Small fabrication shops weld short runs of brackets and frames by hand and cannot find enough welders. They need a six-axis robot arm that stands on a welding table and carries a light torch or laser head round a seam. The shop runs the arm itself and pays for its repairs, so a failed motor must be changed on the table with hand tools.

The arm works among grit, fume and spatter. Its own wiring must not lie where spatter falls; the torch's leads may. It must not drop when the power fails. Amplifiers and controller stand in a separate cabinet.

The maker is a small machine builder with its own machine shop. It has 40,000 dollars for all tooling.

| Need | Target or limit |
|---|---|
| Volume | 300 a year |
| Payload at the tool face | 3 kg |
| Reach from the base axis | 500 mm to the wrist centre, 590 mm to the tool face |
| Turn at the base | at least ±150° |
| Bend at the wrist | at least ±120° |
| Speed of every axis | at least 250°/s |
| Repeatability | ±0.05 mm |
| Height when parked, under a fume hood | at most 800 mm |
| Mass without cabinet | at most 30 kg |
| Supply | 230 V single phase; motors 1.1 kW together |
| Tool face | ISO 9409-1-40-4-M6 |
| Table | four M10 on a 170 mm square; 6 mm pins at (72, 92) and (−72, −92) mm from its centre |
| Motor change | half a shift, arm still bolted down |
| Price without cabinet | at most 9,000 dollars |

**Design reasoning**

**What the shoulder has to hold**

The worst case is the arm stretched out level. The payload alone asks 3 × 9.81 × 0.59 = 17 N m of the shoulder, J2. By an estimate of their masses the links add about 35, so J2 holds 52 N m. The elbow, J3, holds about 19 and the wrist bend, J5, about 3.1. The links' mass matters more than the payload, so they are hollow aluminium.

Repeatability settles the gearing. One arc minute of backlash at 590 mm is 0.17 mm, over three times the limit. That rules out ordinary planetary gears; every axis gets a strain wave reducer.

**Equal links, two cheeks**

The 500 mm is split into 250 and 250. A 350 mm upper arm would park 100 mm higher and leave a 150 mm forearm. The J5 motor sits 99 mm behind its axis, so it would then lie 51 mm from J3, inside the elbow.

A single-sided arm would be lighter. But with its links about 100 mm to one side, some 18 kg of arm and load would put 18 × 9.81 × 0.1 = 18 N m of constant tilt on the shoulder bearing. I use two cheeks instead, with a reducer in the right one and a ball bearing on a hollow steel axle in the left: 6811 at J2, 6810 at J3, and a 6806 in the wrist's fork. The belts get the right side and the wiring the left.

A motor in line with J2 would stand out some 210 mm from the middle. Driven by a belt, the J2 and J3 motors lie across the bridge between the cheeks, and the covers end at 103 mm.

**Six drives within 1.1 kW**

Two 400 W, one 150 W and three 50 W servos add up to 1,100 W. At 5,000 rpm a motor turns 30,000°/s, which the total reduction divides.

| Axis | Reduction | Speed | Reducer rated / peak | Holds |
|---|---|---|---|---|
| J1 | 80 × 30/24 = 100 | 300°/s | 44 / 96 N m | no weight |
| J2 | 101 | 297°/s | 52 / 107 | 52 |
| J3 | 101 | 297°/s | 31 / 70 | 19 |
| J4 | 50 × 32/20 = 80 | 375°/s | 7 / 23 | 3.1, tool bent sideways |
| J5 | 80 | 375°/s | 5.4 / 19 | 3.1 |
| J6 | 50 | 600°/s | 3.7 / 12 | 3 kg up to 126 mm off axis |

The motors exceed the reducers: J2's gives 1.27 × 101 = 128 N m. The controller therefore limits each motor to its reducer's peak, J2's to 107/101 = 1.06 N m. J1 to J5 have spring brakes, and J2's holds 1.3 × 101 = 131 N m against 52. J6 has none, which keeps its motor short enough to stand inside the wrist.

Motors built into the joints would save the belts, but the price aim speaks for ordinary housed servos, which one fitter can also swap.

**Ten patterns, no dies**

Six links and four kinds of cover need closed, hollow shapes. Milled from solid, the base alone would start as a block of 314 × 200 × 222 mm, or 38 kg. Dies for ten pieces are far beyond 40,000 dollars; sand patterns at about 3,000 each are not. So links and covers are sand cast in A356, the links heat-treated to T6. This asks for 1° of draft, walls of 3.5 to 6 mm, and openings that hold the cores.

The turret's two bearing seats are bored in one set-up, and so are the elbow's; otherwise reducer and bearing would fight each other. Round pieces are turned: 6061 for ring, pulleys and adapter, C45 for the axles, and nickel-plated 7075 for the tool flange, since a seal runs on it. Motor plates are laser-cut steel.

**Stopping a runaway arm**

At J1 a 10 mm pin runs round a track at 54 mm radius and meets a 7 mm tooth. Together they take up 17/54 rad, or 18°, which leaves ±171°. A fixed tooth would stop the arm dead, and stretched out at full speed it brings about 40 J. So the tooth belongs to a steel dog, which slides up to 33 mm on a polyurethane bar.

J2 brings about 50 J. Lugs on the left cheek meet polyurethane buffers on a dowelled steel block. The buffer takes about 55 J in 12 mm: 4.6 kN on average and about 9.2 at the end if the force rises evenly. At 66 mm from the axis that is 600 N m, which also tilts the J1 bearing. Catalogues allow a size 20 hat unit about 190 N m of tilt and a 6811 some 8 to 9 kN, so the J1 bearing and the J2 ball bearing beside the stop are overloaded: the stop needs a longer stroke, or they must grow. Buffer energies and the J1 bearing's M3 screws are still to be tested.

J6 can turn more than once, and J4 has no stop either, so only the controller limits them.

**Wiring that stays inside**

The harness goes from two rear connectors up through J1, out through the left J2 axle, up the cheek, in at J3, through J4 and along the left tine. Clips hold it in each of these links, so only free cable twists. At J1 950 mm is free, most of it coiled in the column: 170° over 0.95 m is 179° a metre, on cable made for 360. J2, J3 and J4 leave only 0.16 to 0.28 m free. So the controller holds J4 to ±90°, or 90/0.28 = 321° a metre, where ±200° would be 714, and the harness is clipped untwisted at mid-travel. Even so J2 needs 175/2/360 = 0.24 m and J3 144/2/360 = 0.20 m. They have about 0.17 and 0.16, and at full travel twist the cable by up to 87.5/0.17 = 515° a metre, more than it is made for: room must be found, and its life there is to be tested. Acetal tubes keep it off the fast hollow shafts of J1 and J4.

V-rings close J1 and J4, a lip seal closes the tool flange, and gaskets lie under the five arm covers and the base's two plates. Rubber plugs close the 4 mm zeroing holes at J2, J3 and J5, which would otherwise open into the left covers.

**Built from the base up, repaired from outside**

The J1 reducer, ring and turret go on the base as one unit. Then come the upper arm, elbow, forearm and wrist. In each fork the reducer goes in first and the axle last, so that the cheeks are not strained.

For repair, the right covers open the belts of J2, J3 and J5, whose motors are unplugged under the left ones, and the elbow cover opens J4. The J6 motor needs the J5 axle out first, so that its leads can be unplugged. The J1 motor slides out through the rear window on its plate. The harness runs through the loops of the J1 and J4 belts. At J4 two couplers part the wrist leads for that. At J1 the lower end of the harness must be freed from its clip, connector, board and earth points, which makes this the slowest job.

**Check against the brief**

- Payload: not shown. At full stretch, with the load's centre on the tool face, the estimate takes all of J2's 52 N m; the links must be weighed and the sum redone. Missed for a 3 kg tool whose centre lies 50 mm further out: it asks 53.5 N m of J2's 52 and must not dwell there until J2 has a stronger reducer or lighter links.
- Reach: met, 500 and 590 mm.
- Base turn: met, ±170° for ±150°. Wrist bend: met, ±135° for ±120°.
- Speed: met; the slowest axes reach 297°/s for 250.
- Repeatability: to be tested.
- Parked height: met, 685 mm for 800.
- Mass: 27 kg by estimate, or 29 with the cable duct; to be weighed.
- Supply and motor power: met, 230 V and 1,100 W.
- Tool face: met. The rim is 68 mm across where the standard has 50, and a tool that centres over it would not fit, so its front 6 mm are turned down to 50. Table: met, four 11 mm holes on 170 mm and 6 mm holes at both pins.
- Power failure: J1 to J5 are held, but through their belts: if one tears or is taken off, its joint is free, so the arm must be propped for repair. The manual has each belt looked at every six months and renewed every two years, which is my own caution and no tested life. The fall after a tear stays open until J2 to J5 can be braked on the reducer's side. J6 misses the need: it has no brake, so an off-centre tool may roll. What its reducer's friction holds is to be tested, and the manual must then set how far off the J6 axis a tool's weight may lie. The buyer has yet to be asked whether that will do; if not, J6 needs a brake.
- Wiring out of the spatter: met in the arm. The two cables to the cabinet leave behind the base, where the arm can weld too, so a steel duct comes in the box. It is folded from 1 mm sheet, 80 mm wide, 170 high, 600 long and open below, weighs 2 kg, and is screwed to the table over plugs and cables. It ends 217 + 600 = 817 mm from the base axis, 227 beyond the reach of the tool face; a torch reaches further, so its length must still set the duct's. Like the cables, it is not drawn. Grit: to be tested.
- Motor change: possible on the table; the time is to be tested, and so is that for J1's belt.
- Volume, tooling and price: not costed. Sand castings, laser-cut plates and housed servos are chosen for them. The patterns take about 30,000 of the 40,000 dollars; core boxes, fixtures, parts and hours must be priced before release.

Other weak spots are open too. The motors need 20 mm shafts, a special order: a 30 mm shaft at J2 would hit the cover. Spares for the shops must be secured. J2's rear lug stays as cast, because the cheek hides it from the cutter, so it meets its buffer 2.5° past the range. With J2 far forward the wrist can reach the base, and only the controller prevents it, so that limit has to be proved.

The longer free harness at J2 and J3 is not yet in the model below. Release waits for it, for the J6 limit in the manual, and for the answers on J2's load, its stop and a torn belt.

design.py (build123d, millimetres) builds the pieces and their assembly, and ends with product, the parts list, where each made piece names the folder of its shop programs. Its other words: bodies: what moves as one, the first standing still; joins: how the copies of a body hold; joints: a tree, each at 0 in the pose drawn; couples: gears, screws, belts and cables; cables: drawn only; order: each copy with the way it comes from, and how far; show: about six seconds of the product at work; stands: false if it is held, hung or bolted down; mounted: what a wall, door or bench holds; yearly: how many are made in a year; spec: the ratings, loads, sizes and flows of such a product; drives: what moves each axis; tools: tool points with their payload. Part 1 of 5:

FILE: design.py
"""Six-axis benchtop welding arm: 3 kg payload, 500 mm to the wrist centre, 590 mm to the flange."""
import functools
import math
from typing import NamedTuple

from build123d import *


# ================================================================ sizes

# J1 is the z axis. The upper arm stands upright, the forearm points along +x, the flange down.
# Belts run on the right (-y), the harness on the left (+y).
SHOULDER_Z, UPPER_ARM, FOREARM, HAND = 335, 250, 250, 90
ELBOW_Z = SHOULDER_Z + UPPER_ARM
J2_AT, J3_AT, J5_AT = (0, 0), (0, UPPER_ARM), (FOREARM, 0)
DRAFT = 1  # flat faces of the castings fall by so many degrees from the parting
WALL, COVER_WALL, CORE_R, POCKET_R, LEAD_IN = 5, 3.5, 3, 2, 0.5
JOINT_GAP = 1
PILOT_PLAY, REGISTER_PLAY = 0.03, 0.1
M6_OVER, DOWEL_UNDER, DOWEL_SLIP = 0.01, 0.02, 0.03  # a dowel's oversize; its holes are reamed under to press, over to slip
GASKET_T, GASKET_GAP, LAND_D, GASKET_EYE = 1, 0.8, 7, (7.4, 11)  # each cover's screws clamp on lands as high as the gap

# Base
FOOT_W, FOOT_H, FOOT_R, FOOT_PITCH, FOOT_HOLE = 200, 17, 15, 170, 11  # for M10 bolts
FOOT_SEAT_Z, FOOT_SEAT_EDGE, FOOT_SEAT_R, RELIEF_W, RELIEF_H = 15, 75, 7, 130, 3
FOOT_DOWEL, FOOT_DOWEL_AT = (6, 8), [(72, 92), (-72, -92)]  # H7, for a round and a diamond pin in the table
COLUMN_D, COLUMN_H, COLUMN_FILLET = 160, 222, 6
BOX_X, BOX_W, BOX_Z0, BOX_Z1, BOX_EDGE, ROOF_BLEND = -214, 144, 8, 213, 3, 6
WAIST_FROM, WAIST_TO, WAIST_R, WAIST_BEND_R = -112, (-45, 60), 45, 120
PAD_L, PAD_H, PAD_R, PAD_Y, PAD_Z, PAD_PITCH, PAD_TAB, PAD_BLEND = 90, 18, 2.5, 80.5, 207, 75, 44, 2
PAD_ROOT, PAD_BACKING = 17, 14.5
EYE_AT, EYE_MOUTH = (-100, -36), (12, 2)  # for a DIN 580 M10 eyebolt, whose ring turns clear of the column
EYE_BOSS_D, EYE_BOSS_Z = 22, 186
EARTH_BOSS_AT, EARTH_BOSS_D, EARTH_BOSS_Z = (-160, -57), 14, (16, 30)
CLIP_BOSS_AT, CLIP_BOSS_D, CLIP_BOSS_X = (54, 57), 12, (-150, -138)  # on the left wall, for the harness
BASE_WALL, CEILING_Z, DECK_Z, DECK_BORE, DECK_FACE_D, RING_PCD = 6, 208, 210, 112, 143, 132
REAR_FRAME_T, REAR_WINDOW, PLATE_T = 9, (-59, 59, 22, 196), 2
REAR_PLATE_X, BOTTOM_PLATE_Z = BOX_X - GASKET_T - PLATE_T, BOX_Z0 - GASKET_T - PLATE_T  # outer faces of the plates, each on its gasket
PLUG_AT, PLUG_THREAD, SOCKET_FLANGE, SOCKET_PITCH, SOCKET_BACK = [(-30, 130), (-30, 59)], 32, 44, 35, (28, 14)
REAR_PLATE, EARTH_AT = (-69, 69, 11, 207), (-20, 182)
REAR_EDGE, REAR_ROWS, REAR_MIDDLE, REAR_BOSS_D, REAR_BOSS_L = 9, (30, 109, 188), (17, 201), 9, 12
BOTTOM_EDGE, BOTTOM_ROWS, BOTTOM_BOSS_D, BOTTOM_BOSS_H = 8, (-125, -192), 14, 14
BOARD_AT, BOARD_W, BOARD_H, BOARD_T, BOARD_R, BOARD_EDGE, BOARD_STAND = (28, 108), 56, 140, 1.6, 2, 4.5, 10
HEADER_FIRST, HEADER_PITCH, TRUNK_AT, CELL_AT, CELL_PEG = (-14, 46), 13, (0, -50), (16, 8), (6, 23.25)  # on the board
HEADER_AT = [(HEADER_FIRST[0], HEADER_FIRST[1] - HEADER_PITCH * k) for k in range(6)]

# J1 ring, the bright band
BAND_H, BAND_SPIGOT, BAND_RECESS = 17, 4, 6
BAND_TOP = COLUMN_H + BAND_H
BAND_MARK_D, BAND_MARK_Z = 4, 6  # over the middle of each pad
RING_DOWEL, RING_DOWEL_AT = (5, 12), (RING_PCD / 2, 0)
# The J1 stop: a pin under the turret runs round a track, and meets the tooth of a steel dog 1 degree past each end of the range.
# Stretched out with 3 kg at full speed the arm brings 40 J. The dog slides up to 33 mm on a polyurethane bar, which takes 50 J
STOP_TRACK_R, STOP_TRACK_W, STOP_TRACK_DEPTH, STOP_PIN, STOP_PIN_OUT = 54, 12, 6, (10, 24), 6.5
DOG_POCKET_W, DOG_POCKET_DEPTH, DOG_POCKET_HALF = 16, 15, 85
DOG_R, DOG, DOG_TOOTH, BUFFER_GRIP = 53.4, (14, 24, 8.5), (7, 15.5), 0.2
V_RING = {1: (140, 6.5, 6, 8), 4: (75, 6, 6.8, 9)}  # V-140L and V-75A: shaft, section, body and fitted height
SEAL_W, SEAL_GRIP, SEAL_PRESS, SEAL_TIGHT = 8, 0.8, 0.4, 0.1

# Turret, about J2
TURRET_Z, TURRET_FLANGE_H, NECK_FILLET = BAND_TOP + JOINT_GAP - SHOULDER_Z, 7, 4
NECK_L, NECK_W, NECK_X, DRUM_R, DRUM_Y, DRUM_TOP, DRUM_LIP = 122, 110, 3, 57, 57, 49, 5
HUB_Y, HUB_WALL_Y = 45, 43.5  # machined and cast inner face of the J2 and J3 hubs
NECK_FLAT_X = 54.5  # from the axis to the front and the back flat, where they run out in the drum
J1_DECK_T, J1_DECK_BORE, NECK_ROOM_R, STOP_PAD = 11, 68, 40, (-32, 18, -81)  # the pad's back, front and lower end

# Upper arm, about J2: two lobes joined by two arcs
LOBE2_R, LOBE3_R, BACK_R, BELLY_R = 57, 52, 280, 160
BOSS_Y, CHEEK_Y, FLOOR_Y, PAD_TOP_Y, COVER_Y, RIM_W = DRUM_Y + JOINT_GAP, 68, 73, 74.5, 82, 6
RIM_Y, SEAT_Y = COVER_Y - GASKET_GAP, 66
WEB_X, WEB_WALL, WEB_KNEE_X, WEB_KNEE_R, WEB_BACK_Z = -13, 4, -45, 14, 146
WEB_UNDER, WEB_GAP = 110, 1.5  # the angle at which its underside leaves the drum, and the gap there
WEB_NOSE_R, WEB_RELIEF = 10, (12, 11)  # room for the J2 buffers' stroke: behind so many mm the underside rises by so many degrees
HARNESS_WINDOW, PAD_BOSS_D, PAD_BOSS_H = (-72, -21, 72, 152), 10, 6
BULGE_X, BULGE_Z0, BULGE_Z1, BULGE_Y, BULGE_R, BULGE_BLEND = 1, 97, 163, 48, 11, 2.5
LUG_W, LUG_Y, LAND_H, LAND_Y = 14, (BOSS_Y + 0.5, CHEEK_Y + 2), 1.5, CHEEK_Y - 1.5
# Stop lugs: joint, angle, tip, the flank that meets the buffer, and where the milled land on that flank begins.
# A land meets its buffer 1 degree past the end of the range. The cheek hides J2's back lug from the cutter: it stays as cast,
# and stands 2.5 degrees off. The lands, and the lugs J2 back and J3 down
STOP_LUGS = {"J2 forward": (2, 51, 70, -1, 59.5), "J2 back": (2, 156, 70, 1, 0),
             "J3 down": (3, 41.5, 68, 1, 54.5), "J3 up": (3, 255.5, 70, -1, 57)}
PLAIN_LUGS = [((2, -58, 69), (68, 79)), ((3, 306, 62), (65, 74))]
# The J2 and J3 stops: a dowelled steel block with a buffer of hard polyurethane on each slanted end. With 3 kg at full reach and speed
# J2 brings 50 J and J3 12 J, rotor and fall included. Before the links meet, J2's buffer gives 12 mm and takes 55 J,
# and J3's gives 4 mm and takes 15 J. A buffer that has been run into at speed is renewed
STOP_AT = {2: (59.5, -99), 3: (54, 127.5)}  # radius and angle of the block's inner face
STOP_BLOCK, STOP_END, STOP_SLANT, STOP_BUFFER_W, STOP_BUFFER_L = (18, 24, 10), 16, 30, 14, {2: 20, 3: 12}
STOP_DOWEL, STOP_DOWEL_AT, STOP_SCREW_AT, STOP_SCREW_SUNK = (8, 18), [(11.5, -10.5), (11.5, 10.5)], (6.5, 0), (9.5, 5.5)
ARM_COVER = (16, 9, 15, 5)  # height, edge radius, inset and height of the panel
ARM_COVER_AT = [(0, -48.5), (22, 48), (22, 198), (0, 293.5), (-76, 193), (-76.5, 53)]
SCALLOP_D, SCALLOP_FLOOR, SCALLOP_TOP, SCALLOP_FLARE, SCALLOP_SPREAD, SCREW_BOSS_D = 10, 5, 22, 22, 1.5, 9.5

# Elbow, about J3
ELBOW_FRONT, ELBOW_REAR, ELBOW_TOP, ELBOW_TOP_W, ELBOW_KNEE, ELBOW_LOW, ELBOW_EDGE = 50, -64, 99, 74, 28, -32, 3
ELBOW_Y, ELBOW_KNEE_R, ELBOW_CHIN, J4_BOSS_D, J4_BOSS_X = 55, 20, (-15, -49), 99, 56
J4_WALL_X, J4_PAD_X, J4_PAD_D, ELBOW_BOSS_L = 43, 23, 11, 13
ELBOW_COVER_H, ELBOW_COVER_LOW, ELBOW_COVER_TOP = 17, 13, 94
ELBOW_COVER_AT = [(s * y, z) for y, z in ((31, 91.5), (47, 30), (47, -24)) for s in (-1, 1)]
J4_BOSS_BLEND = 3
COUPLER_PAD_X, COUPLER_PAD_AT = (-43, -31.5), [(-44, 8), (44, 8)]

# Forearm, about J3
NECK_ROWS = [(57, 95, 95, 46), (75, 96, 96, 42), (96, 99, 102, 27), (118, 101, 107, 13)]  # x, width, height, corner
FORE_X, FORE_H, FORE_KNEE, FORE_KNEE_R, FORE_CORNER, NOSE_R = 117, 109, 190, 60, 12, 41
FORE_Y, TINE_Y, TINE_FLOOR_Y, TINE_PAD_Y, TINE_SEAT_Y = 52, 37, 42.5, 44, 41
FORE_RIM_Y = FORE_Y - GASKET_GAP
FORK_ROOT = [(177, 16.5), (155, 38.5), (163, 50)]  # clears the flange at J5 = 135 degrees
FORK_BUFFER, FORK_BUFFER_AT = (12, 30, 2), 10  # the J6 ring lands on one 2.4 mm past each end of J5, as the root is cast
J4_DECK_T, J4_DECK_BORE, TINE_WINDOW = 11, 53, (134, 156, -35, -10, 6)
J5_WAY_Y = 33  # on the right the J5 motor's way is milled on past the heads of its screws
NECK_ROOM, NECK_THROAT_H = [(86, 86, 33), (88, 94, 12)], 90  # width, height and corner at each end of the neck's hollow
FORE_COVER = (16, 8, 16, 5)
FORE_COVER_AT, FORE_COVER_OUT = [(126, 0), (200, -44), (284, 0), (200, 44)], [180, 280, 0, 80]

# Wrist, about J5; the A sizes run down the J6 axis
WRIST_R, WRIST_Y, WRIST_X, WRIST_WAIST_Y, WRIST_CORNER, WRIST_BLEND, BARREL_EDGE = 39, 33, 27, 28, 11, 4, 1.5
TINE_BOSS_Y, TINE_BOSS_D = WRIST_Y + JOINT_GAP, 72
BARREL_D, BARREL_CONE_A, BARREL_A0, BARREL_A1, RING_A1, RING_SCREW_PCD = 71, 40, 44, 61, 76, 63.5
ADAPTER_T, ADAPTER_BORE, RING_FLOOR, RING_BORE = 6, 12, 4, 55
J6_DOWEL, J6_DOWEL_AT = (3, 10), (-RING_SCREW_PCD / 2, 0)  # clocks the ring on the wrist
# A shaft seal in the adapter and a cap in the output shut in the J6 reducer's grease. A seal in the ring, lip outward, keeps grit from it.
SHAFT_SEAL, FLANGE_SEAL, GREASE_CAP = (8, 14, 4), (45, 56, 7), (4, 1.5)  # shaft, seat and width; the cap's height and wall
WRIST_ROOM, WRIST_SHELL, WRIST_WALL_T, WRIST_FACE_D, WRIST_DATUM_D = 43, 4, 5, 33, 12
FLANGE_D, FLANGE_T, FLANGE_NECK_D = 68, 9, 54
TOOL_PCD, TOOL_RECESS, TOOL_RECESS_DEPTH, TOOL_PIN = 40, 25, 10, 6  # ISO 9409-1-40-4-M6
TOOL_RIM = (50, 6)  # diameter and length of the rim's front, over which a tool may centre

# Mastering, in the pose as drawn. J1: a gauge on the base's left pad pins the turret's rim. J2, J3 and J5: a pin goes through
# the left cheek or tine, under its cover, into the next link. J4 and J6: a key lies in a notch of each link
ZERO_PIN, ZERO_AT = 4, {2: (51, 150), 3: (46, 180), 5: (32, 135)}  # radius and angle
ZERO_PLUG = (6, 1.5, 6)  # closes the hole under the left cover: the head's diameter and height, and the shank's length
J4_ZERO, J6_ZERO, NOTCH = -60, 120, (3, 2, 4)  # the notch's width, depth and length


class Hat(NamedTuple):
    """A hat-type strain wave unit with crossed-roller bearing."""
    size: int
    ring_d: float
    ring_pcd: float
    nose_d: float
    nose_pcd: float
    pilot_d: float
    screws: int
    nose_screws: int
    bore: float
    shaft_d: float
    grams: int


class Servo(NamedTuple):
    watts: int
    frame: float
    corner: float
    pilot_d: float
    pcd: float
    set_screw: float
    shaft_d: float
    stator: float
    brake: float
    encoder: float
    grams: int


class Tooth(NamedTuple):
    """The pitch line's height over the tips, the pulley's groove with its rounded tips, and the belt's tooth and back."""
    pitch_line: float
    root_r: float
    depth: float
    tip_r: float
    wide: float
    high: float
    back: float


class Pulley(NamedTuple):
    """An HTD pulley for a belt of that pitch and width. flanges: the thickness of the one next to the shaft's shoulder, and of the far one."""
    pitch: int
    teeth: int
    belt: float
    bore: float
    flanges: tuple
    hub_d: float = 0
    hub: float = 0

    @property
    def pitch_d(self):
        return self.pitch * self.teeth / math.pi

    @property
    def tip_d(self):
        return round(self.pitch_d - 2 * HTD[self.pitch].pitch_line, 2)


class Lug(NamedTuple):
    """A block on the left cheek, which points away from joint j; side is 1 if the flank that stops looks toward rising angles."""
    j: int
    angle: float
    tip: float
    side: int = 0
    land: float = 0

    def at(self, out, off):
        """So far out from the joint, and so far off the lug's middle toward that flank."""
        return polar(off, self.angle + 90 * self.side, polar(out, self.angle, JOINT_AT[self.j]))


class Support(NamedTuple):
    """The left side of a forked joint: a thin ball bearing on a hollow stub axle."""
    bearing: str
    bore: float
    outside: float
    width: float
    shoulder_d: float
    pilot_d: float
    pilot: float
    flange_d: float
    pcd: float


HAT_RING, HAT_NOSE, HAT_PILOT, HAT_COVER, HAT_WALL, HAT_SHAFT = 14, 14, 4, 3, 7, 8.5
HAT = {1: Hat(20, 90, 84, 72, 62, 50, 12, 16, 21, 30, 1380), 2: Hat(20, 90, 84, 72, 62, 50, 12, 16, 0, 10, 1250),
       3: Hat(17, 80, 74, 62, 54, 45, 12, 16, 0, 8, 880), 4: Hat(14, 70, 64, 54, 44, 36, 8, 8, 14, 20, 680)}
CUP_D, CUP_PCD, CUP_FLANGE, CUP_NOSE_D, CUP_NOSE, CUP_OUT_D, CUP_OUT, CUP_BACK_D = 55, 49, 11, 42.5, 9, 31, 2.5, 24  # flat size 14
CUP_OUT_PCD, CUP_OUT_SCREWS, CUP_GRAMS, CUP_COLLAR, CUP_SHAFT = {5: 24, 6: 18}, {5: 10, 6: 6}, {5: 380, 6: 350}, 4.5, 5.5
INPUT_BEARINGS = {"front": (6, 13, -4, -9), "rear": (10, 19, 15, 10)}  # a 686 and a 6800 carry the J5 unit's input shaft
CUP_COVER_D, CAM_FLOOR, CUP_HOLE = 26, 2, 12
BIG = Servo(400, 60, 9, 50, 70, 4, 14, 72, 30, 24, 1650)
MID = Servo(150, 40, 5, 30, 46, 3, 8, 62, 28, 20, 750)
SMALL = Servo(50, 40, 5, 30, 46, 3, 8, 42, 28, 20, 530)
SERVO = {1: BIG, 2: BIG, 3: MID, 4: SMALL, 5: SMALL, 6: SMALL._replace(brake=0, grams=340)}
SHAFT_L, MOTOR_PILOT, MOTOR_FLANGE, MOTOR_RELIEF = 20, 2.5, 6, 8.5  # short shafts; four holes for M4 in each flange
MOTOR_PLATE_T, SLOT_TRAVEL, MOTOR_ROOM, MOTOR_WAY_R = 4, 3, 0.6, {2: 9.5, 3: 8.5}
TAKE_UP = (-0.3, 1.3)  # a motor's travel in its window, from the belt's nominal centres; J2 and J3 both have all of it at once
LEAD_PLUG, LEAD_NOSE, LEAD_PITCH = (13, 11, 14), (8, 7, 6), 14
HTD = {5: Tooth(0.57, 1.6, 2.2, 0.5, 3.05, 2.1, 1.7), 3: Tooth(0.38, 1.05, 1.3, 0.25, 1.8, 1.2, 1.2)}  # ISO 13050, H5M and H3M
KEY = {8: (2, 1), 10: (3, 1.4), 14: (5, 2.3)}  # DIN 6885: width, depth in the hub
PULLEY_RECESS, FLANGE_OVER = 3, {5: 4.5, 3: 3}  # a bought pulley's flanges are so much larger than its teeth
# The J1 belt rests on the reducer pulley's flange while it is slack. J5's pulleys have one flange each, on opposite sides,
# so that the motor's stays clear of the cover.
DRIVEN = {1: Pulley(5, 30, 9, 30, (0, 4), 42, 7), 2: Pulley(5, 20, 9, 10, (1.5, 0)), 3: Pulley(3, 24, 9, 8, (1.5, 0)),
          4: Pulley(3, 32, 6, 20, (1.5, 0), 30, 6), 5: Pulley(3, 24, 6, 8, (0, 1.5))}
DRIVER = {1: Pulley(5, 24, 9, 14, (1, 1), 24, 6), 2: Pulley(5, 20, 9, 14, (1, 1), 24, 6), 3: Pulley(3, 24, 9, 8, (1, 1), 16, 6),
          4: Pulley(3, 20, 6, 8, (1, 1), 16, 6), 5: Pulley(3, 24, 6, 8, (1, 0), 16, 6)}
BELT_LENGTH = {1: 325, 2: 300, 3: 300, 4: 213, 5: 270}
BELT_WAY = {1: 180, 2: 120.5, 3: 257.5, 4: 90, 5: 180}  # from the joint to its motor
RATIO = {1: -80, 2: -101, 3: 101, 4: -50, 5: -80, 6: -50}  # input turns for one of the joint
COLLAR = {1: 25, 4: 0.5}  # from a hollow reducer's pilot to its pulley
SUPPORT = {2: Support("6811", 55, 72, 9, 68.5, 74, 8, 90, 84), 3: Support("6810", 50, 65, 7, 61, 66, 8, 80, 74),
           5: Support("6806", 30, 42, 7, 38, CUP_NOSE_D, 7, CUP_D, CUP_PCD)}
AXLE_FLANGE, AXLE_WALL, AXLE_SKIN, WAVE_T = 4, 4, 3, 1
TUBE_FLANGE, TUBE_WALL, TUBE_PCD, TUBE_OVER, END_WASHER = 3, 1.25, {1: 36, 4: 26}, 3, (12, 1)
# The J1 motor plate lies like a drawer on a forked rail. Two jack screws in its ears face the rear window and draw the belt tight;
# two screws through the rail's slots then clamp it, and are reached with a key from the same window.
STANDOFF_L, STANDOFF_AT = 45, [(x, y) for x in (-22, 22) for y in (-34, 34)]
RAIL_T, RAIL_END, RAIL_Y, RAIL_THROAT, RAIL_SLOT_W, RAIL_TRAVEL = 12, -146, (32, 52), 27, 6, (-2, 10)
RAIL_OUTLINE = [(39, 26), (27, 43), (-40, RAIL_Y[1]), (RAIL_END, RAIL_Y[1], 2), (RAIL_END, RAIL_Y[0], 2),
                (-46, RAIL_Y[0]), (-34, RAIL_THROAT), (RAIL_THROAT, RAIL_THROAT, RAIL_THROAT - 1)]
EAR_X, EAR_BEND_R, EAR_DROP, JACK_DROP, JACK_L = -161, 4, 22, 8, 25  # the ear's inner face; drops count from the plate's underside
EAR_ROOT, JACK_Y = EAR_X + EAR_BEND_R, [s * sum(RAIL_Y) / 2 for s in (-1, 1)]
PLATE_SCREWS = {1: [(-135, y) for y in JACK_Y], 2: [(-55, 44), (-8, 103.5), (-72, 129)], 3: [(-54, 143), (-32, 170), (0, 169)],
                4: [(-28, 60), (28, 60)], 5: [(146, -30), (146, 30)]}
PLATE_OUTLINE = {
    1: [(-63, 31), (-72, 31), (-72, RAIL_Y[1]), (EAR_ROOT, RAIL_Y[1], 0), (EAR_ROOT, RAIL_Y[0], 0), (-130, RAIL_Y[0])],  # one half
    2: [(-80, 76), (-64, 52), (-64, 37), (-47, 35), (-40, 52), (-19, 55), (0, 95),
        (0, 110.5), (-17, 110.5), (-22, 116), (-61, 116), (-63, 138), (-81, 138)],
    3: [(-61.5, 135), (-44, 119.5), (-19, 119.5), (-14, 116), (-1, 116), (7, 162), (7, 178), (-39, 179), (-61.5, 152)],
    4: [(-35, 51), (-22, 45), (22, 45), (35, 51), (35, 69), (21, 89), (-21, 89), (-35, 69)],
    5: [(137, -37), (155, -37), (173, -21), (173, 21), (155, 37), (137, 37), (133, 25), (133, -5), (129, -13), (129, -22)]}

# Harness, all. Each link grips it in a clip of the bundle's own size, so that only free cable twists.
CLIP_T, CLIP_W, CLIP_LIFT = 1, 10, 6
BIG_CLIP, MID_CLIP, SMALL_CLIP = (12.5, 17), (9.5, 13), (7.9, 13)  # bundle, distance to the screw
HARNESS_Y, TINE_HARNESS_Y, HARNESS_LOW_Z, HARNESS_GATHER_Z = RIM_Y + CLIP_LIFT, FORE_RIM_Y + CLIP_LIFT, 30, 72
# J1's turn is taken up by a coil of two turns in the column, which winds and unwinds between radii of 34 and 55.
# From the base's clip to the turret's 950 mm of cable are free: 180 degrees a metre, were it all taken as twist.
J1_COIL_R, J1_COIL_PITCH, J1_COIL_EIGHTHS = 42, 28, 16
J1_COIL_END = [(43, 89), (36, 100), (22, 116), (0, 146)]  # radius and height, an eighth of a turn apart, on the way in to the axis
TURRET_BRACKET_R, TURRET_BRACKET_H, TURRET_BRACKET_TURN, TURRET_CLIP_H, TURRET_EARTH_AT = (10, 24), 28, -45, 20, (27.5, 0)
ARM_HARNESS_VIA, TINE_HARNESS_FROM, TINE_CLIP_X = [(-3, 72), (-28, 140), (-12, 200)], (145, -27), 172
# Behind the elbow's cover the wrist leads part at two couplers, to let the J4 belt off. They come round the lower edge of a plate,
# go up through a clip, across through the couplers, down, and back through a second clip to the J4 axis. Places are (y, z).
COUPLER_PLATE, ELBOW_ENTRY, ELBOW_RETURN, ELBOW_CLIP_Z, ELBOW_CLIP_Y = [(48.5, -6), (48.5, 15), (22, 40)], (33, -18), (-37.5, -12), 1.5, -18.5
COUPLER, COUPLER_AT, COUPLER_EAR = (14, 11, 13), {"power": (4, 38), "encoder": (-8, 18)}, {"power": -10, "encoder": 10}
# The J6 leads take up J5's turn in a coil of about two turns under the left cover; a grommet in a sleeve holds them to the wrist.
COIL_R, COIL_Y, COIL_PITCH, COIL_QUARTERS = 19.5, (43.5, 49), 7.2, (9, 7)
# The sleeve's flange lies between a shoulder of the wrist and the wave washer, and two flats on its spigot turn it.
SLEEVE_L, SLEEVE_D, SLEEVE_BORE, SLEEVE_THROAT, SLEEVE_FLANGE, SLEEVE_SPIGOT, SLEEVE_FLATS = 11, 20, 16, 13, 1.5, (36, 1.5), 34
SLEEVE_Y = WRIST_Y - SUPPORT[5].width - WAVE_T - SLEEVE_FLANGE
GROMMET_L, GROMMET_PITCH, GROMMET_GRIP = 9, 7, 1.8

# ================================================================ sketching and feature helpers

ADD, CUT, KEEP = Mode.ADD, Mode.SUBTRACT, Mode.INTERSECT
WAY = {"x": Vector(1, 0, 0), "y": Vector(0, 1, 0), "z": Vector(0, 0, 1)}
PITCH = {2.5: 0.45, 3: 0.5, 4: 0.7, 5: 0.8, 6: 1, 8: 1.25, 10: 1.5}
TAP_DRILL = {2.5: 2.05, 3: 2.5, 4: 3.3, 5: 4.2, 6: 5, 8: 6.8, 10: 8.5}
CLEAR = {2.5: 2.9, 3: 3.4, 4: 4.5, 5: 5.5, 6: 6.6}
DRILL_POINT = 140


def plane(axis, level):
    """Sketches across x are drawn in (y, z), across y in (x, z), across z in (x, y)."""
    return {"x": Plane.YZ.offset(level), "y": Plane.XZ.offset(-level), "z": Plane.XY.offset(level)}[axis]


def point(axis, level, at):
    return Vector({"x": (level, *at), "y": (at[0], level, at[1]), "z": (*at, level)}[axis])


def facing(axis, level, way, at=(0, 0), turn=0):
    """A place whose own z points along way * axis, and whose own x is turned from the sketch's first direction."""
    return Location(Plane(point(axis, level, at), x_dir=point(axis, 0, polar(1, turn)), z_dir=WAY[axis] * way))


def polar(r, angle, about=(0, 0)):
    return about[0] + r * math.cos(math.radians(angle)), about[1] + r * math.sin(math.radians(angle))


def circle_of(pcd, count, about=(0, 0), start=None):
    """A bolt circle; unless told otherwise, its holes straddle the first axis."""
    return [polar(pcd / 2, (180 / count if start is None else start) + 360 * k / count, about) for k in range(count)]


def bearing_to(p, q):
    return math.degrees(math.atan2(q[1] - p[1], q[0] - p[0]))


def rise(length, angle=DRAFT):
    return length * math.tan(math.radians(angle))


def discs(d, at=((0, 0),)):
    with BuildSketch() as s:
        with Locations(*at):
            Circle(d / 2)
    return s.sketch


def oblong(u0, u1, v0, v1, r=0):
    with BuildSketch() as s:
        with Locations(((u0 + u1) / 2, (v0 + v1) / 2)):
            RectangleRounded(abs(u1 - u0), abs(v1 - v0), r) if r else Rectangle(abs(u1 - u0), abs(v1 - v0))
    return s.sketch


def square(side, r, at=(0, 0)):
    return oblong(at[0] - side / 2, at[0] + side / 2, at[1] - side / 2, at[1] + side / 2, r)


def figure(corners, r=0):
    """A polygon with corners of radius r; a third number gives one corner its own."""
    turning = sum(p[0] * q[1] - q[0] * p[1] for p, q in zip(corners, [*corners[1:], corners[0]]))
    with BuildSketch() as s:
        Polygon(*[c[:2] for c in (corners if turning > 0 else corners[::-1])], align=None)
        for c in corners:
            if radius := c[2] if len(c) > 2 else r:
                fillet(s.vertices().sort_by_distance((*c[:2], 0))[0], radius)
    return s.sketch


def mirrored(half, across=1):
    """Completes a symmetric list of corners; across is the coordinate that changes sign."""
    return [*half, *(tuple(-v if i == across else v for i, v in enumerate(c)) for c in half[::-1] if c[across])]


def prism(sketch, axis, a, b, mode=ADD, taper=0):
    """Extrudes a sketch along an axis from level a to level b."""
    way = WAY[axis] * (1 if b > a else -1)
    faces = [f if f.normal_at().dot(way) > 0 else -f for f in (plane(axis, a) * sketch).faces()]
    return extrude(faces, abs(b - a), dir=way, taper=taper, mode=mode)


def drafted(sketch, axis, half, mode=ADD):
    """Extrudes a sketch both ways from the parting, with the foundry's draft."""
    with BuildPart() as both:
        for side in (-1, 1):
            prism(sketch, axis, 0, side * half, taper=DRAFT)
    add(both.part, mode=mode)


def rod(axis, d, a, b, at=((0, 0),), mode=ADD, taper=0):
    prism(discs(d, at), axis, a, b, mode, taper)


def turned(profile, mode=ADD):
    """Revolves corners (radius, z) about z."""
    revolve((Plane.XZ * figure(profile)).faces(), Axis.Z, mode=mode)


def edges_where(builder, test):
    """The edges all of whose points pass the test."""
    return [e for e in builder.edges() if all(test(e @ t) for t in (0, 0.3, 0.5, 0.8, 1))]


def near(a, b, within=0.01):
    return abs(a - b) < within


class Holes(NamedTuple):
    """Holes that enter the face at level along way * axis. kind: drill, tap or ream; sunk: a counterbore's diameter and depth."""
    axis: str
    level: float
    way: int
    at: list
    kind: str
    d: float
    depth: float
    through: bool = False
    sunk: tuple = ()

    @property
    def drill_d(self):
        return {"drill": self.d, "tap": TAP_DRILL.get(self.d), "ream": round(self.d - 0.2, 1)}[self.kind]

    @property
    def drill_depth(self):
        """To the end of the drill's full diameter."""
        return self.depth + (0 if self.through or self.kind == "drill" else 2 * PITCH[self.d] if self.kind == "tap" else 1)

    @property
    def tip(self):
        return rise(self.drill_d / 2, 90 - DRILL_POINT / 2)

    def threads(self):
        return [{"male": False, "d": self.d, "pitch": PITCH[self.d], "from": list(point(self.axis, self.level, a)),
                 "to": list(point(self.axis, self.level + self.way * self.depth, a))} for a in self.at]


class Seat(NamedTuple):
    """A machined round recess or bore. cast: the diameter that is open beforehand; fit: bored to H7."""
    axis: str
    level: float
    way: int
    d: float
    depth: float
    cast: float = 0
    fit: bool = False
    through: bool = False
    at: tuple = (0, 0)
    over: float = 0  # metal that stands above the level


class Notch(NamedTuple):
    """A zero mark in a round edge of radius r; it enters the face at level along way * axis."""
    axis: str
    level: float
    way: int
    r: float
    angle: float

    def at(self, out=0):
        """The centre of its round bottom, or a point so much further out."""
        return polar(self.r - NOTCH[1] + NOTCH[0] / 2 + out, self.angle)


def notch(n):
    with BuildSketch(mode=Mode.PRIVATE) as s:
        with Locations(n.at(2)):
            SlotCenterToCenter(4, NOTCH[0], rotation=n.angle)
    prism(s.sketch, n.axis, n.level, n.level + n.way * NOTCH[2], CUT)


def drill(*patterns):
    for h in patterns:
        r, pilot = h.d / 2, h.drill_d / 2
        mouth = [(h.sunk[0] / 2, -0.5), (h.sunk[0] / 2, h.sunk[1]), (r, h.sunk[1])] if h.sunk else [(r, -0.5)]
        blind = [(r, h.depth), (pilot, h.depth), (pilot, h.drill_depth), (0, h.drill_depth + h.tip)]
        end = [(r, h.depth + 0.5), (0, h.depth + 0.5)] if h.through else blind
        with BuildPart() as hole:
            turned(list(dict.fromkeys([(0, -0.5), *mouth, *end])))
        add([facing(h.axis, h.level, h.way, a) * hole.part for a in h.at], mode=CUT)


def bore(*seats):
    for s in seats:
        r, lead, end = s.d / 2, LEAD_IN * s.fit, s.depth + 0.5 * s.through
        mouth = [(0, -s.over), (r + lead, -s.over), (r + lead, 0), (r, lead)]
        with BuildPart() as room:
            turned(list(dict.fromkeys([*mouth, (r, end), (0, end)])))
        add(facing(s.axis, s.level, s.way, s.at) * room.part, mode=CUT)


# ================================================================ places that follow from the sizes

def belt_centres(j):
    """The centre distance that the stock belt gives."""
    big, small = DRIVEN[j].pitch_d, DRIVER[j].pitch_d
    b = BELT_LENGTH[j] - math.pi * (big + small) / 2
    return (b + math.sqrt(b * b - 2 * (big - small) ** 2)) / 4


AXIS = {1: "z", 2: "y", 3: "y", 4: "x", 5: "y", 6: "z"}
JOINT_AT = {1: (0, 0), 2: J2_AT, 3: J3_AT, 4: (0, 0), 5: J5_AT, 6: (0, 0)}
MOTOR_AT = {**{j: polar(belt_centres(j), BELT_WAY[j], JOINT_AT[j]) for j in BELT_WAY}, 6: (0, 0)}
ON_BASE, ON_SHOULDER, ON_ELBOW, ON_WRIST = Pos(), Pos(0, 0, SHOULDER_Z), Pos(0, 0, ELBOW_Z), Pos(FOREARM, 0, ELBOW_Z)
FRAME = {1: ON_BASE, 2: ON_SHOULDER, 3: ON_SHOULDER, 4: ON_ELBOW, 5: ON_ELBOW, 6: ON_WRIST}  # of the link that carries each motor

# Along each axis: the reducer's datum and the way its back looks; the motor's face and the way its shaft points.
REDUCER = {1: (BAND_TOP - BAND_RECESS + HAT_NOSE, 1), 2: (-SEAT_Y, -1), 3: (-SEAT_Y, -1),
           4: (ELBOW_FRONT + HAT_NOSE, 1), 5: (-TINE_SEAT_Y, -1), 6: (-BARREL_A1, 1)}
J1_PLATE_Z = COLUMN_H - BAND_SPIGOT - STANDOFF_L
MOTOR = {1: (J1_PLATE_Z, 1), 2: (-PAD_TOP_Y, -1), 3: (-PAD_TOP_Y, -1), 4: (J4_PAD_X - MOTOR_PLATE_T, 1),
         5: (-TINE_PAD_Y, -1), 6: (CUP_FLANGE + ADAPTER_T - BARREL_A1, -1)}
MOTOR_TURN = {1: 90, 2: 0, 3: 90, 4: 180, 5: 90, 6: 180}  # brings the sockets to the harness
SHOULDER = {j: -(HAT_NOSE + HAT_PILOT + COLLAR[j]) if j in COLLAR
            else CUP_FLANGE + CUP_COLLAR if j == 5 else HAT_RING + HAT_COVER + 0.5 for j in DRIVEN}
NOSE_Y = SEAT_Y - HAT_NOSE
J5_OUT_Y, J6_OUT_A = TINE_SEAT_Y - CUP_NOSE - CUP_OUT, BARREL_A1 + CUP_NOSE + CUP_OUT
J1_SEAT_Z, J4_SEAT_X = REDUCER[1][0] + HAT_RING - SHOULDER_Z, REDUCER[4][0] + HAT_RING
BOARD_X = REAR_PLATE_X + BOARD_STAND


def nose_circle(j):
    return circle_of(HAT[j].nose_pcd, HAT[j].nose_screws)


def at_reducer(j, along=0, way=1):
    level, back = REDUCER[j]
    return FRAME[j] * facing(AXIS[j], level + back * along, back * way, JOINT_AT[j])


def at_motor(j, along=0):
    level, way = MOTOR[j]
    return FRAME[j] * facing(AXIS[j], level + way * along, way, MOTOR_AT[j], MOTOR_TURN[j])


def at_driven(j):
    return at_reducer(j, SHOULDER[j], -1 if j in COLLAR else 1)


def belt_level(j):
    """The middle of the belt, along the joint's axis; it runs half a millimetre from the reducer pulley's flange."""
    p, (level, back) = DRIVEN[j], REDUCER[j]
    edge = p.flanges[0] + 0.5 if p.flanges[0] else 1
    return level + back * (SHOULDER[j] + (-1 if j in COLLAR else 1) * (p.hub + edge + p.belt / 2))


def at_driver(j):
    p, (level, way) = DRIVER[j], MOTOR[j]
    return at_motor(j, way * (belt_level(j) - level) - p.hub - p.flanges[0] - 0.5 - p.belt / 2)


def at_axle(j, along=0):
    return FRAME[j] * facing("y", -REDUCER[j][0] + along, 1, JOINT_AT[j])


def bearing_end(j):
    """From the axle's flange to the inner end of its bearing."""
    return -(SUPPORT[j].pilot + JOINT_GAP + SUPPORT[j].width)


def motor_screws(j):
    """The holes of the motor's face that are used, in the sketch of its plate."""
    corners = circle_of(SERVO[j].pcd, 4, MOTOR_AT[j])
    return {1: corners, 2: [corners[k] for k in (0, 1, 3)], 3: corners[1::2]}.get(j, corners[::2])


def beside(p, q, share, off):
    """The point off to the left of the line from p to q."""
    return polar(off, bearing_to(p, q) + 90, (p[0] + share * (q[0] - p[0]), p[1] + share * (q[1] - p[1])))


def stop_place(j):
    """From the stop block's own sketch to that of its link."""
    return Pos(*polar(*STOP_AT[j])) * Rot(0, 0, STOP_AT[j][1])


def stop_outline(grow=0):
    """x points away from the joint, and the buffers sit on the slanted ends; grown, it is the pad that carries the block."""
    deep, half = STOP_BLOCK[0], STOP_BLOCK[1] / 2
    x, y = polar(STOP_END, STOP_SLANT, (0, half))
    return figure(mirrored([(-6 * grow, half + grow), (x, y + grow), (deep + grow, y - deep + x + grow)]), 2 * grow)


def stop_holes(j):
    """In the turret or the elbow."""
    places = [tuple((stop_place(j) * Pos(*at)).position)[:2] for at in (STOP_SCREW_AT, *STOP_DOWEL_AT)]
    return {"stop screw": Holes("y", DRUM_Y, -1, places[:1], "tap", 5, 9),
            "stop dowels": Holes("y", DRUM_Y, -1, places[1:], "ream", STOP_DOWEL[0] - DOWEL_UNDER, STOP_DOWEL[1] / 2)}


def zero_hole(j, level, depth, about=(0, 0), through=False):
    return Holes("y", level, -1, [polar(*ZERO_AT[j], about)], "ream", ZERO_PIN, depth, through)


ARM_CLIPS = [(J2_AT, ARM_HARNESS_VIA[0], 0.78), (*ARM_HARNESS_VIA[1:], 0.7)]  # a run, and how far along it
ARM_CLIP_AT = [beside(*run, clip[1]) for run, clip in zip(ARM_CLIPS, (BIG_CLIP, MID_CLIP))]
TINE_CLIP_AT = (TINE_CLIP_X, TINE_HARNESS_FROM[1] - SMALL_CLIP[1])

# ================================================================ base

def base_plan(inset=0, rear=BOX_X, sunk=0):
    """Column and rear box from above, with the waist between them; sunk lets the waist run into the column."""
    r = COLUMN_D / 2 - inset - sunk
    with BuildSketch() as s:
        add(figure(mirrored([(rear, BOX_W / 2 - inset), (WAIST_FROM, BOX_W / 2 - inset, WAIST_BEND_R - inset),
                             (WAIST_TO[0], WAIST_TO[1] - inset)])))
        Circle(r)
        fillet([v for v in s.vertices() if near(math.hypot(v.X, v.Y), r) and v.X < 0], WAIST_R + inset)
    return s.sketch


def roof(level, half, bottom):
    """A section in (y, z) whose top falls from the parting with the draft."""
    return figure(mirrored([(0, level + rise(half) / 2), (half, level - rise(half) / 2), (half, bottom)], 0))


FOOT_AT = [(x * FOOT_PITCH / 2, y * FOOT_PITCH / 2) for x in (-1, 1) for y in (-1, 1)]
BOTTOM_AT = [polar(COLUMN_D / 2 - BOTTOM_EDGE, a) for a in (-90, 0, 90)]
BOTTOM_AT += [(x, s * (BOX_W / 2 - BOTTOM_EDGE)) for x in BOTTOM_ROWS for s in (-1, 1)]
REAR_AT = [(s * (BOX_W / 2 - REAR_EDGE), z) for s in (-1, 1) for z in REAR_ROWS] + [(0, z) for z in REAR_MIDDLE]
BASE_SEATS = {"deck": Seat("z", COLUMN_H, -1, DECK_BORE, COLUMN_H - CEILING_Z, DECK_BORE - 4, True, True),
              "under deck": Seat("z", CEILING_Z, 1, DECK_FACE_D, DECK_Z - CEILING_Z)}
BASE_HOLES = {
    "foot": Holes("z", RELIEF_H - 3, 1, FOOT_AT, "drill", FOOT_HOLE, FOOT_H + 1, True),
    "foot dowels": Holes("z", 0, 1, FOOT_DOWEL_AT, "ream", *FOOT_DOWEL),
    "clip": Holes("x", CLIP_BOSS_X[0], 1, [CLIP_BOSS_AT], "tap", 4, 7.5),
    "bottom plate": Holes("z", BOX_Z0, 1, BOTTOM_AT, "tap", 4, 8),
    "ring": Holes("z", COLUMN_H, -1, circle_of(RING_PCD, 8), "drill", CLEAR[5], COLUMN_H - DECK_Z, True),
    "ring dowel": Holes("z", COLUMN_H, -1, [RING_DOWEL_AT], "ream", RING_DOWEL[0] - DOWEL_UNDER, RING_DOWEL[1] / 2),
    "earth": Holes("z", EARTH_BOSS_Z[0], 1, [EARTH_BOSS_AT], "tap", 4, 9.5),  # its face is left bare of paint
    "eyebolt": Holes("z", BOX_Z1 + 0.5, -1, [EYE_AT], "tap", 10, 20, sunk=EYE_MOUTH),
    "rear plate": Holes("x", BOX_X, 1, REAR_AT, "tap", 4, 7),
    **{f"pad {side}": Holes("y", s * PAD_Y, -s, [(-PAD_PITCH / 2, PAD_Z), (PAD_PITCH / 2, PAD_Z)], "tap", 8, 9)
       for s, side in ((-1, "right"), (1, "left"))},
    **{f"pin {side}": Holes("y", s * PAD_Y, -s, [(0, PAD_Z)], "drill", 6, 5.5) for s, side in ((-1, "right"), (1, "left"))}}


def foot_seat(x, y):
    """The sunk corner under a foot bolt."""
    a, b, far = math.copysign(1, x), math.copysign(1, y), FOOT_W / 2 + 10
    return figure([(a * FOOT_SEAT_EDGE, b * FOOT_SEAT_EDGE, FOOT_SEAT_R), (a * far, b * FOOT_SEAT_EDGE),
                   (a * far, b * far), (a * (FOOT_SEAT_EDGE - rise(far - FOOT_SEAT_EDGE)), b * far)])

@functools.cache
def base_skin():
    half = FOOT_W / 2
    with BuildPart() as box:
        prism(base_plan(sunk=0.3), "z", BOX_Z0, COLUMN_H)
        prism(roof(BOX_Z1, half, 0), "x", BOX_X - 1, half, KEEP)
        fillet(edges_where(box, lambda v: v.Z > BOX_Z1 - 2 and (abs(v.Y) > 1 or v.X > COLUMN_D / 2 - 1)), BOX_EDGE)
    with BuildPart() as blend:
        r, low = COLUMN_D / 2 - 0.1, BOX_Z1 - BOX_EDGE
        turned([(0, low), (r + 12, low), (r, BOX_Z1 + 0.5, ROOF_BLEND), (r, COLUMN_H - 1), (0, COLUMN_H - 1)])
        prism(base_plan(0.5, sunk=0.3), "z", low, COLUMN_H, KEEP, 30)
    with BuildPart() as column:
        rod("z", COLUMN_D, BOX_Z0, COLUMN_H)
        for s in (-1, 1):
            prism(oblong(-PAD_L / 2, PAD_L / 2, PAD_Z - PAD_H / 2, PAD_Z + PAD_H / 2, PAD_R),
                  "y", s * (PAD_Y - PAD_ROOT), s * (PAD_Y + PAD_BLEND), taper=DRAFT)
        fillet(edges_where(column, lambda v: near(math.hypot(v.X, v.Y), COLUMN_D / 2) and near(v.Z, PAD_Z, PAD_H / 2 + 1)), PAD_BLEND)
        prism(oblong(-half, half, -PAD_Y, PAD_Y), "z", 0, COLUMN_H + 1, KEEP)
    with BuildPart() as p:
        prism(roof(FOOT_H, half + 1, 0), "x", BOX_X + 20, half + 5)
        add(box.part)
        add(blend.part)
        add(column.part)
        root = edges_where(p, lambda v: near(v.Z, FOOT_H, 1) and max(abs(v.Y), v.X) < COLUMN_D / 2 + 0.1
                           and (abs(v.Y) > WAIST_TO[1] or v.X > 0))
        fillet(root, COLUMN_FILLET)
        with BuildPart(mode=Mode.PRIVATE) as waste:
            prism(oblong(BOX_X - 5, half + 10, -half - 5, half + 5), "z", -1, FOOT_H + COLUMN_FILLET + 3)
            prism(figure(mirrored([(half + rise(half) / 2, 0), (half - rise(half) / 2, half, FOOT_R),
                                   (rise(half) / 2 - half, half, FOOT_R), (-half - rise(half) / 2, 0)])), "z", -1, BOX_Z1, CUT)
            prism(base_plan(sunk=0.3), "z", BOX_Z0, BOX_Z1, CUT)
        add(waste.part, mode=CUT)
        with BuildPart(mode=Mode.PRIVATE) as corners:
            for x, y in FOOT_AT:
                prism(foot_seat(x, y), "z", FOOT_SEAT_Z - 1, FOOT_H + COLUMN_FILLET + 3)
            prism(roof(FOOT_SEAT_Z + rise(half) / 3, half + 20, 0), "x", -FOOT_W, FOOT_W, CUT)
        add(corners.part, mode=CUT)
        for s in (-1, 1):
            prism(oblong(-PAD_TAB / 2, PAD_TAB / 2, PAD_Z, COLUMN_H), "y", s * (PAD_Y - 5), s * PAD_Y)
    return p.part


@functools.cache
def base_room():
    """The hollow, with its openings carried out past the skin."""
    with BuildPart() as p:
        prism(base_plan(BASE_WALL, BOX_X + REAR_FRAME_T), "z", -10, CEILING_Z)
        corners = edges_where(p, lambda v: near(v.X, BOX_X + REAR_FRAME_T) and near(abs(v.Y), BOX_W / 2 - BASE_WALL))
        fillet(edges_where(p, lambda v: near(v.Z, CEILING_Z)) + corners, CORE_R)
        prism(oblong(BOX_X, BOX_X + REAR_FRAME_T + 3, -BOX_W, BOX_W), "z", -10, REAR_WINDOW[2], CUT)
        prism(oblong(*REAR_WINDOW, 10), "x", BOX_X - 10, BOX_X + REAR_FRAME_T + 5)
        rod("z", BASE_SEATS["deck"].cast, CEILING_Z, COLUMN_H + 10)
        rod("z", BOTTOM_BOSS_D, -10, BOX_Z0 + BOTTOM_BOSS_H, BOTTOM_AT, CUT)
        rod("x", REAR_BOSS_D, BOX_X, BOX_X + REAR_BOSS_L, [at for at in REAR_AT if at[1] > REAR_WINDOW[2]], CUT)
        rod("z", EYE_BOSS_D, EYE_BOSS_Z, CEILING_Z, [EYE_AT], CUT)
        prism(screw_boss(EARTH_BOSS_AT, -90, EARTH_BOSS_D), "z", EARTH_BOSS_Z[0] + 3, EARTH_BOSS_Z[1], CUT)
        rod("z", EARTH_BOSS_D, *EARTH_BOSS_Z, [EARTH_BOSS_AT], CUT)
        (y, z), r = CLIP_BOSS_AT, CLIP_BOSS_D / 2
        prism(oblong(y - r, BOX_W / 2 + r, z - r, z + r, r - 1), "x", *CLIP_BOSS_X, CUT)
        for s in (-1, 1):
            prism(oblong(-PAD_L / 2, PAD_L / 2, PAD_Z - 8, COLUMN_H), "y", s * (PAD_Y - PAD_BACKING), s * PAD_Y, CUT)
    return p.part


def bottom_recess():
    with BuildSketch() as s:
        add(base_plan(-1, BOX_X - 20))
        fillet(s.vertices().group_by(Axis.X)[0], 12)
    return s.sketch


def make_base():
    with BuildPart() as p:
        add(base_skin())
        add(base_room(), mode=CUT)
        prism(oblong(-FOOT_W, FOOT_W, -RELIEF_W / 2, RELIEF_W / 2), "z", 0, RELIEF_H, CUT)
        prism(oblong(-RELIEF_W / 2, RELIEF_W / 2, -FOOT_W, FOOT_W), "z", 0, RELIEF_H, CUT)
        prism(bottom_recess(), "z", 0, BOX_Z0, CUT)
        bore(*BASE_SEATS.values())
        drill(*BASE_HOLES.values())
    return p.part


# ================================================================ turret

def hub_seats(j):
    """The J2 or J3 hub: the reducer's nose is screwed to the right wall, the support bearing sits in the left."""
    hat, s = HAT[j], SUPPORT[j]
    return {"nose recess": Seat("y", -DRUM_Y, 1, hat.nose_d + 4, DRUM_Y - NOSE_Y, hat.pilot_d - 4),
            "nose pilot": Seat("y", -NOSE_Y, 1, hat.pilot_d, NOSE_Y - HUB_WALL_Y, hat.pilot_d - 4, True, True),
            "shoulder": Seat("y", DRUM_Y, -1, s.shoulder_d, DRUM_Y - HUB_WALL_Y, s.shoulder_d - 4, False, True),
            "bearing": Seat("y", DRUM_Y, -1, s.outside, s.width + WAVE_T, s.shoulder_d, True),
            "screw face": Seat("y", -HUB_WALL_Y, -1, s.shoulder_d - 0.5, HUB_Y - HUB_WALL_Y, hat.pilot_d - 4)}


def hub_holes(j):
    return Holes("y", -NOSE_Y, 1, nose_circle(j), "drill", CLEAR[3], HAT_WALL, True)


def hub_openings(seats, reach=10):
    rod("y", seats["nose pilot"].cast, -DRUM_Y - reach, 0)
    rod("y", seats["shoulder"].cast, 0, DRUM_Y + reach)


TURRET_SEATS = {**hub_seats(2),
                "J1 ring": Seat("z", TURRET_Z, 1, HAT[1].ring_d, J1_SEAT_Z - TURRET_Z, HAT[1].ring_d - 4, True),
                "J1 cover": Seat("z", J1_SEAT_Z, 1, J1_DECK_BORE, J1_DECK_T, J1_DECK_BORE - 4, False, True)}
TURRET_HOLES = {"nose": hub_holes(2), "J1 ring": Holes("z", J1_SEAT_Z, 1, circle_of(HAT[1].ring_pcd, HAT[1].screws), "tap", 3, 7.5),
                "J1 stop": Holes("z", TURRET_Z, 1, [(STOP_TRACK_R, 0)], "ream", STOP_PIN[0] - DOWEL_UNDER, STOP_PIN[1] - STOP_PIN_OUT),
                "J1 zero": Holes("y", COLUMN_D / 2, -1, [(0, TURRET_Z + TURRET_FLANGE_H / 2)], "ream", ZERO_PIN, 5),
                "J2 zero": zero_hole(2, DRUM_Y, 5), **stop_holes(2)}
TURRET_MARK = Notch("y", DRUM_Y, -1, DRUM_R, 0)


def neck_plan(inset=0):
    with BuildSketch() as s:
        with Locations((NECK_X, 0)):
            SlotOverall(NECK_L - 2 * inset, NECK_W - 2 * inset)
    return s.sketch


@functools.cache
def turret_skin():
    top, front, back = TURRET_Z + TURRET_FLANGE_H, NECK_X + NECK_L / 2, NECK_X - NECK_L / 2
    with BuildPart() as p:
        rod("z", COLUMN_D, TURRET_Z, top + 2)
        prism(roof(top, COLUMN_D / 2 + 1, TURRET_Z), "y", -COLUMN_D, COLUMN_D, KEEP)
        prism(neck_plan(), "z", top - 2, 0)
        fillet(edges_where(p, lambda v: near(v.Z, top, 1) and math.hypot(v.X, v.Y) < front + 1), NECK_FILLET)
        for s, end in ((1, front), (-1, back)):
            prism(figure([(s * NECK_FLAT_X, 1), (end + s * 0.5, top + 8), (end + s * 9, top + 8), (end + s * 9, 1)]),
                  "y", -DRUM_Y, DRUM_Y, CUT)
        rod("y", 2 * DRUM_R, -DRUM_Y, DRUM_Y)
        with BuildPart(mode=Mode.PRIVATE) as flat:
            prism(oblong(-DRUM_R, DRUM_R, DRUM_TOP - 1, DRUM_R + 1), "y", DRUM_LIP - DRUM_Y, DRUM_Y - DRUM_LIP)
            prism(roof(DRUM_TOP + 0.5, DRUM_R, 0), "y", -DRUM_Y, DRUM_Y, CUT)
        add(flat.part, mode=CUT)
        x0, x1, low = STOP_PAD
        prism(figure([(0, -DRUM_R / 2), (x1, -DRUM_R / 2 - 0.5), (x1, low + rise(x1), 7), (0, low),
                      (x0, low - rise(x0), 7), (x0, -DRUM_R / 2 - 1)]), "y", NECK_W / 2 - 11, DRUM_Y)
    return p.part


@functools.cache
def turret_room():
    with BuildPart() as p:
        rod("y", 2 * (DRUM_R - WALL), -HUB_WALL_Y, HUB_WALL_Y)
        prism(oblong(-DRUM_R, DRUM_R, DRUM_TOP - WALL, DRUM_R), "y", -DRUM_Y, DRUM_Y, CUT)
        fillet(edges_where(p, lambda v: near(abs(v.Y), HUB_WALL_Y)), CORE_R)
        with BuildPart() as neck:
            prism(oblong(WALL + 1 - DRUM_R, DRUM_R - WALL - 1, -HUB_WALL_Y, HUB_WALL_Y, NECK_ROOM_R), "z", J1_SEAT_Z + J1_DECK_T, -8)
            fillet(edges_where(neck, lambda v: v.Z < -9), CORE_R)
        hub_openings(TURRET_SEATS)
        rod("z", TURRET_SEATS["J1 cover"].cast, J1_SEAT_Z - 3, J1_SEAT_Z + J1_DECK_T + 1)
        rod("z", TURRET_SEATS["J1 ring"].cast, TURRET_Z - 10, J1_SEAT_Z - 2)
    return p.part


def make_turret():
    with BuildPart() as p:
        add(turret_skin())
        add(turret_room(), mode=CUT)
        bore(*TURRET_SEATS.values())
        drill(*TURRET_HOLES.values())
        notch(TURRET_MARK)
    return p.part


# ================================================================ upper arm

def arc_centre(r2, r3):
    """The point that lies r2 from J2 and r3 from J3, ahead of the upper arm."""
    z = (r2 ** 2 - r3 ** 2 + UPPER_ARM ** 2) / (2 * UPPER_ARM)
    return math.sqrt(r2 ** 2 - z ** 2), z


BACK_AT, BELLY_AT = arc_centre(BACK_R - LOBE2_R, BACK_R - LOBE3_R), arc_centre(BELLY_R + LOBE2_R, BELLY_R + LOBE3_R)
ARM_COVER_OUT = [270, bearing_to(ARM_COVER_AT[1], BELLY_AT), bearing_to(ARM_COVER_AT[2], BELLY_AT),
                 90, bearing_to(BACK_AT, ARM_COVER_AT[4]), bearing_to(BACK_AT, ARM_COVER_AT[5])]
ARM_PADS, ARM_PAD_D, CLIP_PAD_D = PLATE_SCREWS[2] + PLATE_SCREWS[3], 13, 15


def cheek_seats(s):
    # Reducers on the right and stub axles on the left
    seats = {}
    for j in (2, 3):
        seats[f"J{j} bore"] = Seat("y", s * SEAT_Y, -s, SUPPORT[j].pilot_d, SEAT_Y - BOSS_Y,
                                   SUPPORT[j].pilot_d - 4, s > 0, True, JOINT_AT[j])
        seats[f"J{j} flange"] = Seat("y", s * RIM_Y, -s, HAT[j].ring_d, RIM_Y - SEAT_Y,
                                     SUPPORT[j].pilot_d - 4, s < 0, False, JOINT_AT[j])
    return seats


def cheek_holes(s):
    holes = {"cover": Holes("y", s * RIM_Y, -s, ARM_COVER_AT, "tap", 4, 8)}
    for j in (2, 3):
        holes[f"J{j}"] = Holes("y", s * SEAT_Y, -s, circle_of(HAT[j].ring_pcd, HAT[j].screws if s < 0 else 6, JOINT_AT[j]),
                               "tap", 3, SEAT_Y - BOSS_Y, True)
        if s > 0:
            holes[f"J{j} zero"] = zero_hole(j, FLOOR_Y, FLOOR_Y - BOSS_Y, JOINT_AT[j], True)
    holes["inside"] = Holes("y", -PAD_TOP_Y, 1, ARM_PADS, "tap", 4, 8.5) if s < 0 else Holes("y", RIM_Y, -1, ARM_CLIP_AT, "tap", 4, 8)
    return holes


def bow(inset=0):
    """The cheek's outline."""
    back2, back3 = (polar(BACK_R - inset, bearing_to(BACK_AT, j), BACK_AT) for j in (J2_AT, J3_AT))
    belly2, belly3 = (polar(BELLY_R + inset, bearing_to(BELLY_AT, j), BELLY_AT) for j in (J2_AT, J3_AT))
    with BuildSketch() as s:
        with BuildLine():
            ThreePointArc(back2, polar(LOBE2_R - inset, -60), belly2)
            ThreePointArc(belly2, polar(BELLY_R + inset, 180, BELLY_AT), belly3)
            ThreePointArc(belly3, polar(LOBE3_R - inset, 60, J3_AT), back3)
            ThreePointArc(back3, polar(BACK_R - inset, 180, BACK_AT), back2)
        make_face()
    return s.sketch


def web(inset=0):
    """The bridge between the cheeks, which houses the J2 and J3 motors."""
    r = DRUM_R + WEB_GAP + 0.9 * inset
    leave, top = polar(r, WEB_UNDER), BULGE_Z1 - inset
    kink = polar(WEB_RELIEF[0], WEB_UNDER + 90, leave)
    far = polar(78, WEB_UNDER + 90 - WEB_RELIEF[1], kink)
    front = WEB_X - inset
    with BuildSketch() as s:
        add(figure([(front, leave[1] + rise(front - leave[0], WEB_UNDER - 90), WEB_NOSE_R - inset), (front, top),
                    (WEB_KNEE_X + 0.4 * inset, top, WEB_KNEE_R - inset), (far[0], WEB_BACK_Z - 4 - 1.2 * inset), far, kink]))
        add(bow(inset), mode=KEEP)
    return s.sketch


def bulge(inset=0):
    with BuildPart() as p:
        prism(oblong(-30, BULGE_X - inset, BULGE_Z0 + inset, BULGE_Z1 - inset), "y", -CHEEK_Y, BULGE_Y - inset)
        fillet([e for e in p.edges() if e.center().Y > 1 - CHEEK_Y and e.center().X > -29], BULGE_R - inset)
    return p.part


LUGS = {name: Lug(*sizes) for name, sizes in STOP_LUGS.items()}


def lug_outline(lug):
    root = (LOBE2_R if lug.j == 2 else LOBE3_R) - 3
    return Pos(*JOINT_AT[lug.j]) * Rot(0, 0, lug.angle) * oblong(root, lug.tip, -LUG_W / 2, LUG_W / 2, 1)


def land(lug, stock=0):
    """The raised face that meets the buffer."""
    return figure([lug.at(out, off) for out, off in ((lug.land, 0), (lug.tip - 0.5, 0), (lug.tip - 0.5, LUG_W / 2 + LAND_H + stock),
                                                     (lug.land, LUG_W / 2 + LAND_H + stock))])
